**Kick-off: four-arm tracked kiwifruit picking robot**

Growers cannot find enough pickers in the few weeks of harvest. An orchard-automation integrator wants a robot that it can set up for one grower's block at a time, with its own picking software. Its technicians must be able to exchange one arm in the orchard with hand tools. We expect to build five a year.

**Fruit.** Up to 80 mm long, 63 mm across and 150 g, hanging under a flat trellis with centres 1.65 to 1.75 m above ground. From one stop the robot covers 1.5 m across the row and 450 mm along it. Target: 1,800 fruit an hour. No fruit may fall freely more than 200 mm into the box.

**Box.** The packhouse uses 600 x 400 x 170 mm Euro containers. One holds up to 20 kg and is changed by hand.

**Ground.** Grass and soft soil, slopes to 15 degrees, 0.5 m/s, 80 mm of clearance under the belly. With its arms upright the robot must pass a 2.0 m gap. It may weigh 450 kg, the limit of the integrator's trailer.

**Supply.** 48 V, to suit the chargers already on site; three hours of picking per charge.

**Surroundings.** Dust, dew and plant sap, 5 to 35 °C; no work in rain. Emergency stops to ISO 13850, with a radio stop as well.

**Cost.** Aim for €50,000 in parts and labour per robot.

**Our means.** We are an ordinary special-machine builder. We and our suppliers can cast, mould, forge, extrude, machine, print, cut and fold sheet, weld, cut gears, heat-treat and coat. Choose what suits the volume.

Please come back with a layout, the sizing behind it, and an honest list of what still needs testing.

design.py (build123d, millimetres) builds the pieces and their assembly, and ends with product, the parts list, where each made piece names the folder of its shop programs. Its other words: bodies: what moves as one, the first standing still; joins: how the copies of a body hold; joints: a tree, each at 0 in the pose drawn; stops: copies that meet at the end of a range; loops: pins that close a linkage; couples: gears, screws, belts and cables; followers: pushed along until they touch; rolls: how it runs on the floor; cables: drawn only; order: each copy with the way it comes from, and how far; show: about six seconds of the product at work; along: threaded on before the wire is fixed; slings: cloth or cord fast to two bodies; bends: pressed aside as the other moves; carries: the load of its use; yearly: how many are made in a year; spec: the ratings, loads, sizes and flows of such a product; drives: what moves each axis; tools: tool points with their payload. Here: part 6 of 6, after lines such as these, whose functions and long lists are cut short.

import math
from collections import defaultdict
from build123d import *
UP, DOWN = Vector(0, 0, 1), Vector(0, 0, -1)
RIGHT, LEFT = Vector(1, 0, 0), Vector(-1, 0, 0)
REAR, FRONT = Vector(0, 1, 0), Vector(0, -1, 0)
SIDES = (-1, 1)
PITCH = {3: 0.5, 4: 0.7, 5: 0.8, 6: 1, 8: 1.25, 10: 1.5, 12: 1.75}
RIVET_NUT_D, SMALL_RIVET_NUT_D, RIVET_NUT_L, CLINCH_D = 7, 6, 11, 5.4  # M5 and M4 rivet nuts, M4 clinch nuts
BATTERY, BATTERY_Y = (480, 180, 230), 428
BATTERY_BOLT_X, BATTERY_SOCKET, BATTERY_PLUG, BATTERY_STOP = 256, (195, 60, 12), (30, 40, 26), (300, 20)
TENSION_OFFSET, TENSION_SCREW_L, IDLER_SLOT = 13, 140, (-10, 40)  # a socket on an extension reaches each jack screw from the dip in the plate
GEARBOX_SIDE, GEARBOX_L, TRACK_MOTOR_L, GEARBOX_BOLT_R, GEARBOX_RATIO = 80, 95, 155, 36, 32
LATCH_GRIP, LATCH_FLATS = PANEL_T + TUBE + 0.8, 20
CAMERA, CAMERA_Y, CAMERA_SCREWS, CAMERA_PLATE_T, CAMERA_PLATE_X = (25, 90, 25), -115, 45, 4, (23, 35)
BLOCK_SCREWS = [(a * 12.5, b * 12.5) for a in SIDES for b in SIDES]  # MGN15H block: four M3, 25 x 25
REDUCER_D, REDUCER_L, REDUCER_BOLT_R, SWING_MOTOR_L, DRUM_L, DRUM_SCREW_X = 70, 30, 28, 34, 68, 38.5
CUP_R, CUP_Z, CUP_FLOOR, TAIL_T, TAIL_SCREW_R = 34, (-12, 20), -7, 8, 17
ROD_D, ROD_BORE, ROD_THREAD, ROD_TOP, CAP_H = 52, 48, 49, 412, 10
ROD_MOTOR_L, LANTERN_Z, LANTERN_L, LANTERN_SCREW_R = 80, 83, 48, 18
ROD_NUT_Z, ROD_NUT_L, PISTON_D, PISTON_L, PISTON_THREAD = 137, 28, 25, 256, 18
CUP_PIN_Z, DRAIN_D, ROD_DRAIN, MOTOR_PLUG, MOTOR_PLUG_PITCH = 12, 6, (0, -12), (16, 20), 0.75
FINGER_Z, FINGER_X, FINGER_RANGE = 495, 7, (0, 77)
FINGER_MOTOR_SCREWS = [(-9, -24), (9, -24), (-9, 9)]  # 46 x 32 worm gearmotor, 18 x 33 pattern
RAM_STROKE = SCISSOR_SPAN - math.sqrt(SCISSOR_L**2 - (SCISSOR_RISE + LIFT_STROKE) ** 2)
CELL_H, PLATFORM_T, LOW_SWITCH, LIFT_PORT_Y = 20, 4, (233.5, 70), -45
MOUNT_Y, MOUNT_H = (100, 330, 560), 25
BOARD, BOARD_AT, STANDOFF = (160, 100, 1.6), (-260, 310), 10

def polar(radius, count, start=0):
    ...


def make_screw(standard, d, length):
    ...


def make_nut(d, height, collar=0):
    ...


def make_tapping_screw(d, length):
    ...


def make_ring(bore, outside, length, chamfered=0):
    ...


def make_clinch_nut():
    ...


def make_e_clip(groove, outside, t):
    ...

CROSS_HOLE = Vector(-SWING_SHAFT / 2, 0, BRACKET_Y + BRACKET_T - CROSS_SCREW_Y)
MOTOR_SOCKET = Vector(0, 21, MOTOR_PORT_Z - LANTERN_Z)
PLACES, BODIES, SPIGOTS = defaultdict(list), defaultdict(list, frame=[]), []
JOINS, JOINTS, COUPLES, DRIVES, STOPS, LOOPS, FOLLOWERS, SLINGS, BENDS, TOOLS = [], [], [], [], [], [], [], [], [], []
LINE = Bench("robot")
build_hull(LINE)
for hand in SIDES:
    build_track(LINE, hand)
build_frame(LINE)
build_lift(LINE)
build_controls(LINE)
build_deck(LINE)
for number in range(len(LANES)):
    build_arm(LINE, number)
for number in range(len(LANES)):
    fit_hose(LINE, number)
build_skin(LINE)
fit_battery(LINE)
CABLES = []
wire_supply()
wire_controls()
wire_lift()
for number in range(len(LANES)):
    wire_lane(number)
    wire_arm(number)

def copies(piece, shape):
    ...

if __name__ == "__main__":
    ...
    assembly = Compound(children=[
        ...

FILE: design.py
        *copies("Button screw M4x8", make_screw("ISO7380", 4, 8)),  # Button screw M4x8
        *copies("Button screw M4x10", make_screw("ISO7380", 4, 10)),  # Button screw M4x10
        *copies("Button screw M4x12", make_screw("ISO7380", 4, 12)),  # Button screw M4x12
        *copies("Button screw M4x20", make_screw("ISO7380", 4, 20)),  # Button screw M4x20
        *copies("Button screw M4x40", make_screw("ISO7380", 4, 40)),  # Button screw M4x40
        *copies("Button screw M5x10", make_screw("ISO7380", 5, 10)),  # Button screw M5x10
        *copies("Button screw M5x12", make_screw("ISO7380", 5, 12)),  # Button screw M5x12
        *copies("Button screw M5x16", make_screw("ISO7380", 5, 16)),  # Button screw M5x16
        *copies("Button screw M5x20", make_screw("ISO7380", 5, 20)),  # Button screw M5x20
        *copies("Button screw M6x10", make_screw("ISO7380", 6, 10)),  # Button screw M6x10
        *copies("Button screw M6x12", make_screw("ISO7380", 6, 12)),  # Button screw M6x12
        *copies("Button screw M8x20", make_screw("ISO7380", 8, 20)),  # Button screw M8x20
        *copies("Cap screw M3x6", make_screw("ISO4762", 3, 6)),  # Cap screw M3x6
        *copies("Cap screw M3x10", make_screw("ISO4762", 3, 10)),  # Cap screw M3x10
        *copies("Cap screw M3x16", make_screw("ISO4762", 3, 16)),  # Cap screw M3x16
        *copies("Cap screw M3x20", make_screw("ISO4762", 3, 20)),  # Cap screw M3x20
        *copies("Cap screw M3x55", make_screw("ISO4762", 3, 55)),  # Cap screw M3x55
        *copies("Cap screw M4x8", make_screw("ISO4762", 4, 8)),  # Cap screw M4x8
        *copies("Cap screw M4x10", make_screw("ISO4762", 4, 10)),  # Cap screw M4x10
        *copies("Cap screw M4x12", make_screw("ISO4762", 4, 12)),  # Cap screw M4x12
        *copies("Cap screw M4x16", make_screw("ISO4762", 4, 16)),  # Cap screw M4x16
        *copies("Cap screw M4x30", make_screw("ISO4762", 4, 30)),  # Cap screw M4x30
        *copies("Cap screw M5x12", make_screw("ISO4762", 5, 12)),  # Cap screw M5x12
        *copies("Cap screw M5x16", make_screw("ISO4762", 5, 16)),  # Cap screw M5x16
        *copies("Cap screw M6x55", make_screw("ISO4762", 6, 55)),  # Cap screw M6x55
        *copies("Cap screw M8x25", make_screw("ISO4762", 8, 25)),  # Cap screw M8x25
        *copies("Clinch nut", make_clinch_nut()),  # Clinch nut
        *copies("Countersunk screw M3x6", make_screw("ISO10642", 3, 6)),  # Countersunk screw M3x6
        *copies("Countersunk screw M3x8", make_screw("ISO10642", 3, 8)),  # Countersunk screw M3x8
        *copies("Countersunk screw M3x10", make_screw("ISO10642", 3, 10)),  # Countersunk screw M3x10
        *copies("Countersunk screw M4x12", make_screw("ISO10642", 4, 12)),  # Countersunk screw M4x12
        *copies("Countersunk screw M5x16", make_screw("ISO10642", 5, 16)),  # Countersunk screw M5x16
        *copies("Countersunk screw M5x35", make_screw("ISO10642", 5, 35)),  # Countersunk screw M5x35
        *copies("E-clip", make_e_clip(4, 9, 0.7)),  # E-clip
        *copies("Hex bolt M6x16", make_screw("ISO4017", 6, 16)),  # Hex bolt M6x16
        *copies("Hex bolt M6x20", make_screw("ISO4017", 6, 20)),  # Hex bolt M6x20
        *copies("Hex bolt M8x16", make_screw("ISO4017", 8, 16)),  # Hex bolt M8x16
        *copies("Hex bolt M8x25", make_screw("ISO4017", 8, 25)),  # Hex bolt M8x25
        *copies("Hex bolt M8x140", make_screw("ISO4017", 8, TENSION_SCREW_L)),  # Hex bolt M8x140
        *copies("Hex bolt M10x25", make_screw("ISO4017", 10, 25)),  # Hex bolt M10x25
        *copies("Hex bolt M10x30", make_screw("ISO4017", 10, 30)),  # Hex bolt M10x30
        *copies("Hex bolt M12x25", make_screw("ISO4017", 12, 25)),  # Hex bolt M12x25
        *copies("Lock nut M4", make_nut(4, 3.2, 1.8)),  # Lock nut M4
        *copies("Lock nut M5", make_nut(5, 4.7, 1.5)),  # Lock nut M5
        *copies("Lock nut M8", make_nut(8, 6.8, 2.4)),  # Lock nut M8
        *copies("Lock nut M10", make_nut(10, 8.4, 3)),  # Lock nut M10
        *copies("Set screw M3x3", make_screw("ISO4026", 3, 3)),  # Set screw M3x3
        *copies("Set screw M3x4", make_screw("ISO4026", 3, 4)),  # Set screw M3x4
        *copies("Set screw M4x8", make_screw("ISO4026", 4, 8)),  # Set screw M4x8
        *copies("Tapping screw 2.9x16", make_tapping_screw(2.9, 16)),  # Tapping screw 2.9x16
        *copies("Tapping screw 2.9x22", make_tapping_screw(2.9, 22)),  # Tapping screw 2.9x22
        *copies("Thin nut M8", make_nut(8, 4)),  # Thin nut M8
        *copies("Thin nut M12", make_nut(12, 6)),  # Thin nut M12
        *copies("Washer M10", make_ring(10.5, 20, 2)),  # Washer M10
    ])


def made(folder, material, finish, **more):
    return {"folder": folder, "material": material, "finish": finish, **more}


def bought(name, material, finish, grams, **more):
    return {"bought": name, "material": material, "finish": finish, "grams": grams, **more}


def thread(d, z0, z1, pitch=None, male=False, spot=(0, 0)):
    return {"male": male, "d": d, "pitch": pitch or PITCH[d], "from": [*spot, z0], "to": [*spot, z1]}


def tapped(d, spots, depth, pitch=None):
    return [{"male": False, "d": d, "pitch": pitch or PITCH[d], "from": tuple(Vector(p)), "to": tuple(Vector(p) + depth)} for p in spots]


BLUE, GREEN, IVORY, BLACK, SATIN = "#0b2494 paint", "#86c440 paint", "#ece8dc paint", "#1b1b1d paint", "#dfe3e8 aluminium"
TRACK_DRIVE = "servo gearmotor 48 V 750 W with brake, encoder and 32:1 planetary gearbox"
SWING_DRIVE = "flat servo motor 48 V 100 W with brake, absolute encoder and 50:1 planetary reducer, sealed crossed-roller output"
SLIDE_SERVO = "servo motor 48 V 100 W, 40 mm flange, with encoder"
ROD_SERVO = "brushless servo motor 48 V 40 W, 42 mm, with brake and encoder"
FINGER_DRIVE = "self-locking worm gear motor 24 V 10 W, 150:1, with Hall encoder"
SLIDE_SCREW, ROD_SCREW = "ball screw 12 x 10 with flange nut, ends machined", "ball screw 10 x 4 with threaded nut with spanner flats, end machined"
GUIDE, RAM = "linear guide MGN15, rail with two long blocks", "self-locking linear actuator 24 V 100 W, 4 kN, with built-in end switches, stroke 114 to order"
HINGE, LATCH_UNIT, SCANNER = "corner hinge 78 with a stop at 100 degrees", "quarter-turn latch with detent and wing knob", "16-line lidar scanner 12 V 10 W"
LIMIT_SWITCH = "spring-return plunger limit switch 24 V 3 A"
PANEL_THREAD, SCREW_THREAD = [thread(22, 0, -14, 1.5, True)], [thread(8, -14, -22, 1, True)]


def all_arms(name, *values):
    return {f"{name} {k + 1}": value for k, value in enumerate(values)}


product = {
    "name": "Four-arm tracked kiwifruit picking robot",
    "yearly": 5,
    "pieces": {
        "Hull tub": made("hull_tub", "mild steel S235", BLACK),
        "Left hull side": made("left_hull_side", "mild steel S235", BLACK),
        "Right hull side": made("right_hull_side", "mild steel S235", BLACK),
        "Cross tube": made("cross_tube", "mild steel S235", BLACK),
        "Stub": made("stub", "mild steel S235", BLACK),
        "Lift bearer": made("lift_bearer", "mild steel S235", BLACK),
        "Gearbox adapter": made("gearbox_adapter", "aluminium 6061-T6", "aluminium"),
        "Track plate": made("track_plate", "mild steel S235", IVORY),
        "Bearing housing": made("bearing_housing", "aluminium 6061-T6", "aluminium"),
        "Tension block": made("tension_block", "mild steel S235", "zinc steel"),
        "Road wheel": made("road_wheel", "aluminium 6061-T6", "aluminium"),
        "Wheel axle": made("wheel_axle", "steel C45", "zinc steel"),
        "Wheel spacer": made("wheel_spacer", "mild steel S235", "zinc steel"),
        "Idler wheel": made("idler_wheel", "aluminium 6061-T6", "aluminium"),
        "Sprocket shaft": made("sprocket_shaft", "steel C45", "zinc steel"),
        "Sprocket hub": made("sprocket_hub", "steel C45", "zinc steel"),
        "Sprocket": made("sprocket", "wear steel 450 HB", IVORY),
        "Frame spacer": made("frame_spacer", "mild steel S235", "zinc steel"),
        "Jack shaft": made("jack_shaft", "steel C45", "zinc steel"),
        "Case post": made("case_post", "aluminium 6061-T6", "aluminium"),
        "Chain spacer": made("chain_spacer", "mild steel S235", "zinc steel"),
        "Case band": made("case_band", "steel DC01", IVORY),
        "Case lid": made("case_lid", "steel DC01", IVORY),
        "Case cover": made("case_cover", "steel DC01", IVORY),
        "Case back": made("case_back", "steel DC01", IVORY),
        "Case gasket": made("case_gasket", "foam", "black rubber"),
        "Chain shoe": made("chain_shoe", "aluminium 6061-T6", "aluminium"),
        "Chain slipper": made("chain_slipper", "acetal (POM)", "white plastic"),
        "Hinge post": made("hinge_post", "mild steel S235", BLACK),
        "Long tube": made("long_tube", "mild steel S235", BLACK),
        "Door sill": made("door_sill", "mild steel S235", BLACK),
        "Post": made("post", "mild steel S235", BLACK),
        "Side sill": made("side_sill", "mild steel S235", BLACK),
        "Runner": made("runner", "mild steel S235", BLACK),
        "Long top rail": made("long_top_rail", "mild steel S235", BLACK),
        "Side top rail": made("side_top_rail", "mild steel S235", BLACK),
        "Deck bearer": made("deck_bearer", "mild steel S235", BLACK),
        "Stringer": made("stringer", "mild steel S235", BLACK),
        "Camera rail": made("camera_rail", "mild steel S235", BLACK),
        "Outrigger": made("outrigger", "mild steel S235", BLACK),
        "Side rail": made("side_rail", "mild steel S235", BLACK),
        "Floor": made("floor", "aluminium 5052-H32", "aluminium"),
        "Lift base": made("lift_base", "mild steel S235", "zinc steel"),
        "Inner tie": made("inner_tie", "mild steel S235", "zinc steel"),
        "Scissor arm": made("scissor_arm", "mild steel S235", "zinc steel"),
        "Outer tie": made("outer_tie", "mild steel S235", "zinc steel"),
        "Ram spacer": made("ram_spacer", "aluminium 6063-T6", "aluminium"),
        "Long ram spacer": made("long_ram_spacer", "aluminium 6063-T6", "aluminium"),
        "Lift top": made("lift_top", "mild steel S235", "zinc steel"),
        "Lift axle": made("lift_axle", "alloy steel 42CrMo4", "zinc steel"),
        "Long roller": made("long_roller", "acetal (POM)", "white plastic"),
        "Short roller": made("short_roller", "acetal (POM)", "white plastic"),
        "Platform": made("platform", "aluminium 5052-H32", "aluminium"),
        "Box rail": made("box_rail", "aluminium 5052-H32", "aluminium"),
        "Control tray": made("control_tray", "aluminium 5052-H32", "aluminium"),
        "Control screen": made("control_screen", "aluminium 5052-H32", "aluminium"),
        "IO board": made("io_board", "FR4", "green plastic"),
        "Hopper wall": made("hopper_wall", "aluminium 5052-H32", "aluminium"),
        "Chute": made("chute", "aluminium 5052-H32", "aluminium"),
        "Baffle": made("baffle", "aluminium 5052-H32", "aluminium"),
        "Chute pad": made("chute_pad", "foam", "dark grey rubber"),
        "Baffle pad": made("baffle_pad", "foam", "dark grey rubber"),
        "Deck": made("deck", "aluminium 5052-H32", BLUE),
        "Spigot": made("spigot", "PA12", "white plastic"),
        "Slanted spigot": made("slanted_spigot", "PA12", "white plastic"),
        "Slide body": made("slide_body", "aluminium 6063-T6", SATIN),
        "Saddle": made("saddle", "aluminium 6061-T6", "aluminium"),
        "Motor block": made("motor_block", "aluminium 6061-T6", "aluminium"),
        "Slide retainer": made("slide_retainer", "stainless steel 304", "stainless steel"),
        "Slide cap": made("slide_cap", "aluminium 6061-T6", "#74878a paint"),
        "Cover strip": made("cover_strip", "aluminium 5052-H32", SATIN),
        "Motor cover": made("motor_cover", "PA12", "white plastic"),
        "Bed plate": made("bed_plate", "aluminium 5052-H32", "aluminium"),
        "Grip": made("grip", "aluminium 6061-T6", GREEN),
        "Bed rail": made("bed_rail", "aluminium 6063-T6", GREEN),
        "Grip lug": made("grip_lug", "aluminium 6061-T6", BLACK),
        "Bed cleat": made("bed_cleat", "stainless steel 304", "stainless steel"),
        "Camera plate": made("camera_plate", "aluminium 5052-H32", "aluminium"),
        "Table": made("table", "aluminium 6061-T6", "aluminium"),
        "Swing base": made("swing_base", "aluminium 6061-T6", "aluminium"),
        "Chain tray": made("chain_tray", "aluminium 5052-H32", "aluminium"),
        "Chain wing": made("chain_wing", "stainless steel 304", "stainless steel"),
        "Swing bracket": made("swing_bracket", "aluminium 6061-T6", "aluminium"),
        "Swing cover": made("swing_cover", "PA12", "white plastic"),
        "Lantern": made("lantern", "aluminium 6061-T6", "aluminium"),
        "Rod retainer": made("rod_retainer", "stainless steel 304", "stainless steel"),
        "Piston": made("piston", "aluminium 6061-T6", "aluminium", threads=[thread(PISTON_THREAD, 0, 12, 1), thread(PISTON_THREAD, PISTON_L, PISTON_L - 12, 1)]),
        "Guide ring": made("guide_ring", "acetal (POM)", "white plastic"),
        "Key bar": made("key_bar", "stainless steel 304", "stainless steel"),
        "Rod cap": made("rod_cap", "acetal (POM)", "black plastic"),
        "Rod tube": made("rod_tube", "aluminium 6061-T6", SATIN, threads=[thread(ROD_THREAD, CUP_FLOOR, CUP_FLOOR + 11, 1)]),
        "Rod tail": made("rod_tail", "aluminium 6061-T6", "aluminium", threads=[thread(ROD_THREAD, 0, TAIL_T, 1, True)]),
        "Rod cup": made("rod_cup", "aluminium 6061-T6", "aluminium"),
        "Swing flange": made("swing_flange", "steel C45", "zinc steel"),
        "Sleeve": made("sleeve", "aluminium 6061-T6", "aluminium"),
        "Sleeve bush": made("sleeve_bush", "acetal (POM)", "white plastic"),
        "Rod tip": made("rod_tip", "stainless steel 303", "stainless steel", threads=[thread(PISTON_THREAD, -2, -10, 1, True)]),
        "Head bracket": made("head_bracket", "aluminium 6061-T6", "aluminium"),
        "Strap": made("strap", "stainless steel 304", "stainless steel"),
        "Barrel": made("barrel", "aluminium 6061-T6", "aluminium"),
        "Finger": made("finger", "PA12", "white plastic"),
        "Finger pad": made("finger_pad", "rubber EPDM", "white rubber"),
        "Pinion": made("pinion", "stainless steel 420", "stainless steel"),
        "Pivot pin": made("pivot_pin", "stainless steel 303", "stainless steel"),
        "Pivot plate": made("pivot_plate", "acetal (POM)", "white plastic"),
        "Gear case": made("gear_case", "PA12", "white plastic"),
        "Front panel": made("front_panel", "steel DC01", BLUE),
        "Scanner shelf": made("scanner_shelf", "steel DC01", BLUE),
        "Shelf gusset": made("shelf_gusset", "steel DC01", BLUE),
        "Side panel": made("side_panel", "steel DC01", BLUE),
        "Door": made("door", "steel DC01", BLUE),
        "Door rib": made("door_rib", "mild steel S235", BLUE),
        "Latch cam": made("latch_cam", "mild steel S235", "zinc steel"),
        "Rear panel": made("rear_panel", "steel DC01", BLUE),
        "Battery hatch": made("battery_hatch", "mild steel S235", BLACK),
        "Battery strap": made("battery_strap", "mild steel S235", BLACK),
        "Battery stop": made("battery_stop", "mild steel S235", BLACK),
        "Battery pad": made("battery_pad", "foam", "dark grey rubber"),
        "Rivet nut": bought("knurled rivet nut M5, flush head", "steel", "zinc steel", 1.5, threads=[thread(5, -4, -RIVET_NUT_L)]),
        "Track gearbox": bought(TRACK_DRIVE, "steel", "aluminium", 2000, threads=tapped(6, polar(GEARBOX_BOLT_R, 4, 45), DOWN * 16)),
        "Track gearbox output": bought(TRACK_DRIVE, "steel", "steel", 900),
        "Track motor": bought(TRACK_DRIVE, "steel", BLACK, 2500),
        "Track rotor": bought(TRACK_DRIVE, "steel", "steel", 900),
        "Track coupling": bought("booted steel Oldham coupling 55 x 66, keyed bores 20 and 25, 120 N m (240 peak), 1.2 mm of offset", "steel", "blackened steel", 900),
        "Key 8x7x56": bought("parallel key DIN 6885 A 8 x 7 x 56", "steel", "steel", 24),
        "Track": bought("rubber track 150 x 60 x 43 with steel cords and cores", "rubber NR", "#2b2826 rubber", 14000),
        "Wide washer M12": bought("washer ISO 7093 M12", "steel", "zinc steel", 22),
        "Key 8x7x32": bought("parallel key DIN 6885 B 8 x 7 x 32", "steel", "steel", 14),
        "Small chain wheel": bought("chain sprocket 08B, 18 teeth, bore 25 with keyway", "steel", "blackened steel", 430),
        "Wide washer M10": bought("washer ISO 7093 M10", "steel", "zinc steel", 12),
        "Large chain wheel": bought("chain sprocket 08B, 27 teeth, bore 25 with keyway", "steel", "blackened steel", 690),
        "Roller chain": bought("roller chain 08B-1, 56 links", "steel", "blackened steel", 490),
        "Tube plug": bought("ribbed plug for 25 x 25 x 2 tube", "HDPE", "black plastic", 4),
        "Small rivet nut": bought("knurled rivet nut M4, flush head", "steel", "zinc steel", 1, threads=[thread(4, -4, -RIVET_NUT_L)]),
        "Limit switch": bought(LIMIT_SWITCH, "PA6", "yellow plastic", 40),
        "Switch plunger": bought(LIMIT_SWITCH, "stainless steel", "stainless steel", 8),
        "Lift grommet": bought("grommet for a 24 mm hole in 3 mm plate", "rubber EPDM", "black rubber", 2),
        "Ram case": bought(RAM, "aluminium", "aluminium", 2000),
        "Ram rod": bought(RAM, "stainless steel", "chrome", 450),
        "Scissor bush": bought("flanged plain bush 20 x 22 x 7", "bronze", "brass", 6),
        "Load cell": bought("compression load cell 50 kg, 5 V", "stainless steel", "stainless steel", 110, threads=[thread(6, 0, 9), thread(4, CELL_H, CELL_H - 9)]),
        "Proximity switch": bought("capacitive proximity switch M12, 24 V", "brass", "chrome", 25, threads=[thread(12, 0, -14, 1, True)]),
        "Rail spacer": bought("spacer sleeve 5.3 x 15 x 22", "aluminium", "aluminium", 9),
        "Rubber mount": bought("rubber mount 25 x 25, M6 stud and socket", "rubber NR", "black rubber", 25, threads=[thread(6, 0, -7, male=True), thread(6, MOUNT_H, MOUNT_H - 10)]),
        "Computer": bought("fanless industrial computer 24 V 120 W, CAN, five USB 3, Ethernet", "aluminium", BLACK, 3600),
        "Track driver": bought("dual servo driver 48 V, 2 x 25 A (60 A peak), separate logic supply, quick-stop input, brake outputs", "aluminium", BLACK, 1300),
        "Converter 24 V": bought("DC-DC converter 48 V to 24 V 20 A", "aluminium", "aluminium", 700),
        "Converter 12 V": bought("DC-DC converter 48 V to 12 V 5 A", "aluminium", "aluminium", 380),
        "Contactor": bought("DC contactor 100 A with mirror contact, coil 24 V", "PC", "black plastic", 400),
        "Safety relay": bought("two-channel safety relay 24 V with feedback input, instant and delayed contacts of 8 A", "PC", "yellow plastic", 300),
        "Radio receiver": bought("radio stop and remote control receiver 24 V", "PC", "dark grey plastic", 180),
        "Fuse block": bought("fused distribution block 48 V 100 A", "PC", "dark grey plastic", 500),
        "Weighing amplifier": bought("four-cell weighing amplifier 24 V", "PC", "grey plastic", 160),
        "Lift driver": bought("DC motor driver 24 V 10 A with limit inputs", "PC", "grey plastic", 140),
        "Precharge unit": bought("precharge relay 48 V with 22 ohm 50 W resistor and voltage monitor, coil 24 V", "aluminium", "aluminium", 150),
        "Scanner interface": bought("interface box for the lidar, 12 V inlet and Ethernet socket", "PC", "black plastic", 120),
        "Servo drive": bought("servo drive 48 V 5 A (15 A peak), separate logic supply, quick-stop input, CAN, brake output", "PC", "dark grey plastic", 320),
        "Terminal block": bought("plug-in terminal block 48 V 20 A, 36 ways in two tiers", "PC", "grey plastic", 150),
        "Standoff": bought("hexagon standoff M3 x 10, male and female", "brass", "brass", 2, threads=[thread(3, 0, -5, male=True), thread(3, STANDOFF, STANDOFF - 7)]),
        "Deck grommet": bought("split grommet for a 28 mm hole, bore 18", "rubber EPDM", "black rubber", 2),
        "Camera grommet": bought("split grommet for a 24 mm hole, bore 4", "rubber EPDM", "black rubber", 3),
        "Guide rail": bought(GUIDE, "stainless steel", "steel", 720),
        "Guide block": bought(GUIDE, "stainless steel", "steel", 90, threads=tapped(3, [(x, y, 16) for x, y in BLOCK_SCREWS], DOWN * 4)),
        "Slide switch": bought("inductive limit switch on its foot, 6 x 11 x 24, 24 V, range 1.6", "PBT", "black plastic", 8),
        "Slide brush": bought("self-adhesive strip brush 5 x 11, nylon bristles of 0.08", "PA6", "light grey plastic", 8, flexible=True),
        "Slide screw": bought(SLIDE_SCREW, "steel", "steel", 600, threads=SCREW_THREAD),
        "Slide nut": bought(SLIDE_SCREW, "steel", "steel", 100),
        "Rear buffer": bought("ring buffer 24 x 14 x 19", "rubber NBR", "black rubber", 7),
        "Bearing nut": bought("bearing lock nut M8 x 1", "steel", "blackened steel", 4, threads=[thread(8, 0, 7, 1)]),
        "Slide coupling": bought("clamp-type bellows coupling 19 x 24, bores 8 and 6", "aluminium", "aluminium", 14),
        "Slide motor": bought(SLIDE_SERVO, "aluminium", BLACK, 400),
        "Slide rotor": bought(SLIDE_SERVO, "steel", "steel", 100),
        "Slide brake": bought("spring-applied holding brake 48 V 6 W, 0.3 N m, 36 x 28, closed front", "steel", BLACK, 130),
        "Brake hub": bought("clamp hub with friction disc for the holding brake, bore 6", "steel", "steel", 25),
        "Front buffer": bought("ring buffer 24 x 14 x 23", "rubber NBR", "black rubber", 8),
        "Knob": bought("knob 26 with stud M6 x 20", "bakelite", "#7a4a3c plastic", 16, threads=[thread(6, 0, -20, male=True)]),
        "Camera": bought("USB 3 depth camera, 69 x 42 degrees, 5 V 3.5 W", "aluminium", SATIN, 72, threads=tapped(3, [(0, s * CAMERA_SCREWS / 2) for s in SIDES], UP * 6)),
        "Junction box": bought("sealed junction box with seven keyed sockets", "PC", "white plastic", 70),
        "Energy chain": bought("energy chain 15 x 25 R38 with pivoting end fittings, harnessed with three screened chain cords (10 and 13 cores, 6 mm; 8 cores, 5 mm) and sockets", "PA6", "black plastic", 580),
        "Swing reducer": bought(SWING_DRIVE, "steel", "aluminium", 330, threads=tapped(5, polar(REDUCER_BOLT_R, 4, 45), DOWN * 11)),
        "Swing output": bought(SWING_DRIVE, "steel", "steel", 280, threads=tapped(5, [CROSS_HOLE], RIGHT * 12)),
        "Swing motor": bought(SWING_DRIVE, "steel", BLACK, 330),
        "Swing rotor": bought(SWING_DRIVE, "steel", "steel", 100),
        "Stop spacer": bought("spacer sleeve 8.4 x 13 x 15", "steel", "zinc steel", 9),
        "Stop pad": bought("rubber sleeve 13 x 17 x 8", "rubber NBR", "black rubber", 1),
        "Rod buffer": bought("ring buffer 24 x 14 x 4", "rubber NBR", "black rubber", 2),
        "Rod screw": bought(ROD_SCREW, "steel", "steel", 160, threads=SCREW_THREAD),
        "Rod nut": bought(ROD_SCREW, "steel", "steel", 100, threads=[thread(PISTON_THREAD, ROD_NUT_L, ROD_NUT_L + 10, 1, True)]),
        "Rod coupling": bought("clamp-type bellows coupling 16 x 20, bores 5 and 6", "aluminium", "aluminium", 8),
        "Rod motor": bought(ROD_SERVO, "steel", BLACK, 380, threads=[*tapped(3, polar(LANTERN_SCREW_R, 3, 30), DOWN * 8), *tapped(MOTOR_PLUG[0], [MOTOR_SOCKET], FRONT * 7, MOTOR_PLUG_PITCH)]),
        "Rod rotor": bought(ROD_SERVO, "steel", "steel", 90),
        "Motor plug": bought("sealed keyed plug M16, 12 poles, 60 V 3 A, moulded on its lead", "PA6", "white plastic", 15, threads=[thread(MOTOR_PLUG[0], 0, -11, MOTOR_PLUG_PITCH, True)]),
        "Switch strip": bought("strip of two inductive end switches, 24 V, range 4", "PBT", "green plastic", 10),
        "Wiper": bought("rod wiper 25 x 33 x 5", "rubber NBR", "black rubber", 2),
        "Pivot bush": bought("polymer plain bush 5 x 7 x 4", "acetal", "dark grey plastic", 0.1),
        "Finger motor": bought(FINGER_DRIVE, "zinc", "zinc steel", 150, threads=tapped(3, [(u, 0, v) for u, v in FINGER_MOTOR_SCREWS], REAR * 6)),
        "Finger motor shaft": bought(FINGER_DRIVE, "steel", "steel", 15),
        "Home switch": bought("inductive home switch on its foot, 6 x 11 x 24, 24 V, range 1.6", "PBT", "black plastic", 8),
        "Hose 1": bought("stretch hose 82 with cuffs, PU-coated fabric on a spring wire, extends 3 to 1, lane 1", "TPU", "white plastic", 300, flexible=True),
        "Band clamp": bought("worm-drive hose clip 70-90", "stainless steel", "stainless steel", 25, flexible=True),
        "Wide band clamp": bought("worm-drive hose clip 80-100", "stainless steel", "stainless steel", 27, flexible=True),
        "Cable tie": bought("cable tie 4 x 370", "PA6", "black plastic", 2, flexible=True),
        "Hose 2": bought("stretch hose 82 with cuffs, PU-coated fabric on a spring wire, extends 3 to 1, lane 2", "TPU", "white plastic", 300, flexible=True),
        "Hose 3": bought("stretch hose 82 with cuffs, PU-coated fabric on a spring wire, extends 3 to 1, lane 3", "TPU", "white plastic", 300, flexible=True),
        "Hose 4": bought("stretch hose 82 with cuffs, PU-coated fabric on a spring wire, extends 3 to 1, lane 4", "TPU", "white plastic", 300, flexible=True),
        "Panel grommet": bought("grommet for a 12 mm hole", "rubber EPDM", "black rubber", 1),
        "Scanner": bought(SCANNER, "aluminium", "aluminium", 780, threads=[thread(6, 0, 12)]),
        "Scanner window": bought(SCANNER, "PC", "#0c2f2c plastic", 60),
        "Fan guard": bought("wire finger guard 120, holes 105 square", "steel", "chrome", 30),
        "Fan filter": bought("dust filter cassette 120 x 120 x 5 with washable fleece", "ABS", "grey plastic", 25),
        "Fan": bought("axial fan 120 x 25, 24 V 3 W", "PBT", "black plastic", 150),
        "Power button": bought("latching push button switch 22 mm, 48 V 2 A", "stainless steel", "chrome", 40, threads=PANEL_THREAD),
        "Panel nut": bought("panel nut M22 x 1.5", "brass", "chrome", 10, threads=[thread(22, 0, 5, 1.5)]),
        "Fruit box": bought("Euro container 600 x 400 x 170", "PP", "#2f8f4a plastic", 1600),
        "Latch body": bought(LATCH_UNIT, "zinc", "chrome", 50, threads=PANEL_THREAD),
        "Latch spindle": bought(LATCH_UNIT, "zinc", "black plastic", 40, threads=tapped(5, [(0, 0, -LATCH_GRIP - 3.8)], UP * 13)),
        "Hinge leaf": bought(HINGE, "stainless steel", BLUE, 85),
        "Hinge door leaf": bought(HINGE, "stainless steel", BLUE, 80),
        "Stop button": bought("emergency stop switch 22 mm, two NC contacts 24 V 3 A", "PA6", "red plastic", 70, threads=PANEL_THREAD),
        "Charge socket": bought("capped charging socket 58 V 20 A", "PA6", "black plastic", 50, threads=PANEL_THREAD),
        "Isolator": bought("flange-mounted battery isolator switch 48 V 100 A", "PA6", "red plastic", 220),
        "Battery": bought("sealed LiFePO4 battery 48 V 50 Ah with BMS protection, thermistor, 100 A fuse and socket", "ABS", "#2c4f86 plastic", 24000, threads=tapped(BATTERY_PLUG[0], [Vector(BATTERY_SOCKET) + UP * BATTERY[2]], DOWN * BATTERY_SOCKET[2], 1.5)),
        "Battery plug": bought("touch-proof keyed two-pole power plug 120 A, right-angled", "PA6", "orange plastic", 120, threads=[thread(BATTERY_PLUG[0], 0, -10, 1.5, True)]),
        "Bearing 608 inner ring": {"bought": "BEARING 608"},
        "Bearing 608 outer ring": {"bought": "BEARING 608"},
        "Bearing 688 inner ring": {"bought": "BEARING 688"},
        "Bearing 688 outer ring": {"bought": "BEARING 688"},
        "Bearing 6004 inner ring": {"bought": "BEARING 6004"},
        "Bearing 6004 outer ring": {"bought": "BEARING 6004"},
        "Bearing 6205 inner ring": {"bought": "BEARING 6205"},
        "Bearing 6205 outer ring": {"bought": "BEARING 6205"},
        "Button screw M3x6": {"bought": "ISO7380 M3x6"},
        "Button screw M3x8": {"bought": "ISO7380 M3x8"},
        "Button screw M3x10": {"bought": "ISO7380 M3x10"},
        "Button screw M4x6": {"bought": "ISO7380 M4x6"},
        "Button screw M4x8": {"bought": "ISO7380 M4x8"},
        "Button screw M4x10": {"bought": "ISO7380 M4x10"},
        "Button screw M4x12": {"bought": "ISO7380 M4x12"},
        "Button screw M4x20": {"bought": "ISO7380 M4x20"},
        "Button screw M4x40": {"bought": "ISO7380 M4x40"},
        "Button screw M5x10": {"bought": "ISO7380 M5x10"},
        "Button screw M5x12": {"bought": "ISO7380 M5x12"},
        "Button screw M5x16": {"bought": "ISO7380 M5x16"},
        "Button screw M5x20": {"bought": "ISO7380 M5x20"},
        "Button screw M6x10": {"bought": "ISO7380 M6x10"},
        "Button screw M6x12": {"bought": "ISO7380 M6x12"},
        "Button screw M8x20": {"bought": "ISO7380 M8x20"},
        "Cap screw M3x6": {"bought": "ISO4762 M3x6"},
        "Cap screw M3x10": {"bought": "ISO4762 M3x10"},
        "Cap screw M3x16": {"bought": "ISO4762 M3x16"},
        "Cap screw M3x20": {"bought": "ISO4762 M3x20"},
        "Cap screw M3x55": {"bought": "ISO4762 M3x55"},
        "Cap screw M4x8": {"bought": "ISO4762 M4x8"},
        "Cap screw M4x10": {"bought": "ISO4762 M4x10"},
        "Cap screw M4x12": {"bought": "ISO4762 M4x12"},
        "Cap screw M4x16": {"bought": "ISO4762 M4x16"},
        "Cap screw M4x30": {"bought": "ISO4762 M4x30"},
        "Cap screw M5x12": {"bought": "ISO4762 M5x12"},
        "Cap screw M5x16": {"bought": "ISO4762 M5x16"},
        "Cap screw M6x55": {"bought": "ISO4762 M6x55"},
        "Cap screw M8x25": {"bought": "ISO4762 M8x25"},
        "Clinch nut": {"bought": "CLINCH M4"},
        "Countersunk screw M3x6": {"bought": "ISO10642 M3x6"},
        "Countersunk screw M3x8": {"bought": "ISO10642 M3x8"},
        "Countersunk screw M3x10": {"bought": "ISO10642 M3x10"},
        "Countersunk screw M4x12": {"bought": "ISO10642 M4x12"},
        "Countersunk screw M5x16": {"bought": "ISO10642 M5x16"},
        "Countersunk screw M5x35": {"bought": "ISO10642 M5x35"},
        "E-clip": {"bought": "DIN6799 4"},
        "Hex bolt M6x16": {"bought": "ISO4017 M6x16"},
        "Hex bolt M6x20": {"bought": "ISO4017 M6x20"},
        "Hex bolt M8x16": {"bought": "ISO4017 M8x16"},
        "Hex bolt M8x25": {"bought": "ISO4017 M8x25"},
        "Hex bolt M8x140": {"bought": "ISO4017 M8x140"},
        "Hex bolt M10x25": {"bought": "ISO4017 M10x25"},
        "Hex bolt M10x30": {"bought": "ISO4017 M10x30"},
        "Hex bolt M12x25": {"bought": "ISO4017 M12x25"},
        "Lock nut M4": {"bought": "ISO10511 M4"},
        "Lock nut M5": {"bought": "ISO7040 M5"},
        "Lock nut M8": {"bought": "ISO7040 M8"},
        "Lock nut M10": {"bought": "ISO7040 M10"},
        "Set screw M3x3": {"bought": "ISO4026 M3x3"},
        "Set screw M3x4": {"bought": "ISO4026 M3x4"},
        "Set screw M4x8": {"bought": "ISO4026 M4x8"},
        "Tapping screw 2.9x16": {"bought": "TAPPING 2.9x16"},
        "Tapping screw 2.9x22": {"bought": "TAPPING 2.9x22"},
        "Thin nut M8": {"bought": "ISO4035 M8"},
        "Thin nut M12": {"bought": "ISO4035 M12x1"},
        "Washer M10": {"bought": "ISO7089 M10"},
    },
    "bodies": dict(BODIES),
    "joins": JOINS,
    "joints": JOINTS,
    "stops": STOPS,
    "loops": LOOPS,
    "couples": COUPLES,
    "followers": FOLLOWERS,
    "drives": DRIVES,
    "tools": TOOLS,
    "bends": BENDS,
    "slings": SLINGS,  # hoses that stretch and link chains that roll: each is fast to two bodies, but none comes taut or stops a joint
    "rolls": {"along": tuple(FRONT), "wheels": [["left track", "Sprocket-1"], ["right track", "Sprocket-2"]]},
    # Rails. 48 V, 100 A: battery (BMS, fuse) - plug - isolator - fuse block, in 25 mm2; the charge socket enters at the fuse block.
    # 48 V drive bar, 60 A rated: fuse block - two contactors in series - fuse block; it feeds the track driver (2 x 10 mm2) and each lane's three servo drives (2 x 1.5 mm2, 5 A, 15 A peak).
    # The precharge unit bridges the second contactor (2.4 A at most), and lets it close at 90% of the pack's voltage. Both mirror contacts return to the safety relay in the coil leads.
    # 24 V, 20 A (19 A at most): from the converter that the power button enables, to computer, safety relay, radio, weighing amplifier, the four fans (one chained lead),
    # and the logic of the IO board, the track driver and each lane's servo drives (chained with their 48 V), so that encoders, switches and CAN stay alive through a stop.
    # Switched 24 V: two 8 A contacts of the safety relay in series for the lift driver (4.2 A), two for the IO board's bridges (2.4 A running, 6.6 A with all fingers stalled, fused at 8 A).
    # 12 V, 5 A: second converter - scanner interface - scanner; the interface's Ethernet goes to the computer. 5 V: the IO board's regulator (Hall encoders), the computer's USB (cameras), the amplifier (load cells).
    # Track motors and brakes: track driver, orange cables; their encoders: the grey ones beside them.
    # Slide motor and encoder: the lane's first servo drive, 6 mm lead; both slide switches, and the slide's brake: the same drive, a 3 mm lead each.
    # Swing and rod motors, brakes, encoders and end switches: the second and third drive - terminal block - a cord each - energy chain - junction box - one lead each.
    # Finger motor, encoder and home switch: IO board (a DRV8871 each) - terminal block - the third cord - junction box - coiled lead. With earth and screens a lane takes 34 of its block's 36 ways.
    # Ram and both limit switches: lift driver. Load cells: weighing amplifier. Box switch: IO board, which hangs on the computer's fifth USB port. Violet leads: CAN from the computer to each lane.
    # All four stop buttons, the door switch and the radio stop: safety relay. Its instant contact has the track driver and the servo drives brake to rest (yellow leads; a slide stops in 3 mm);
    # 0.2 s later it drops both contactors and the switched 24 V, so that all 19 drives lose their power and the brakes close.
    "cables": CABLES,
    "order": LINE.steps,
    "show": [
        {"move": {"roll": 400, "lift": round(RAM_STROKE, 1), **all_arms("rod", 90, 0, 0, -205)}, "seconds": 1.4},
        {"move": {**all_arms("slide", -160, -280, -90, -200), **all_arms("swing", -14, 12, -8, -6)}, "seconds": 1},
        {"move": {**all_arms("rod", 205, 130, 200), "slide 4": -20, "swing 4": 15}, "seconds": 1},
        {"move": {**all_arms("fingers", *[FINGER_RANGE[1]] * 3), "rod 4": -100}, "seconds": 0.6},
        {"move": {**all_arms("rod", 90, 0, 20), "fingers 4": FINGER_RANGE[1]}, "seconds": 0.9},
        {"move": {**all_arms("fingers", 0, 0, 0), "rod 4": -200}, "seconds": 0.5},
        {"move": {**all_arms("slide", 0, 0, 0, 0), **all_arms("swing", 0, 0, 0, 0), "fingers 4": 0, "rod 4": 0}, "seconds": 1.1},
    ],
    "carries": [{"on": ["Fruit box-1"], "newtons": 250}],
    "spec": {"grams": 360000, "volts": 48},
}
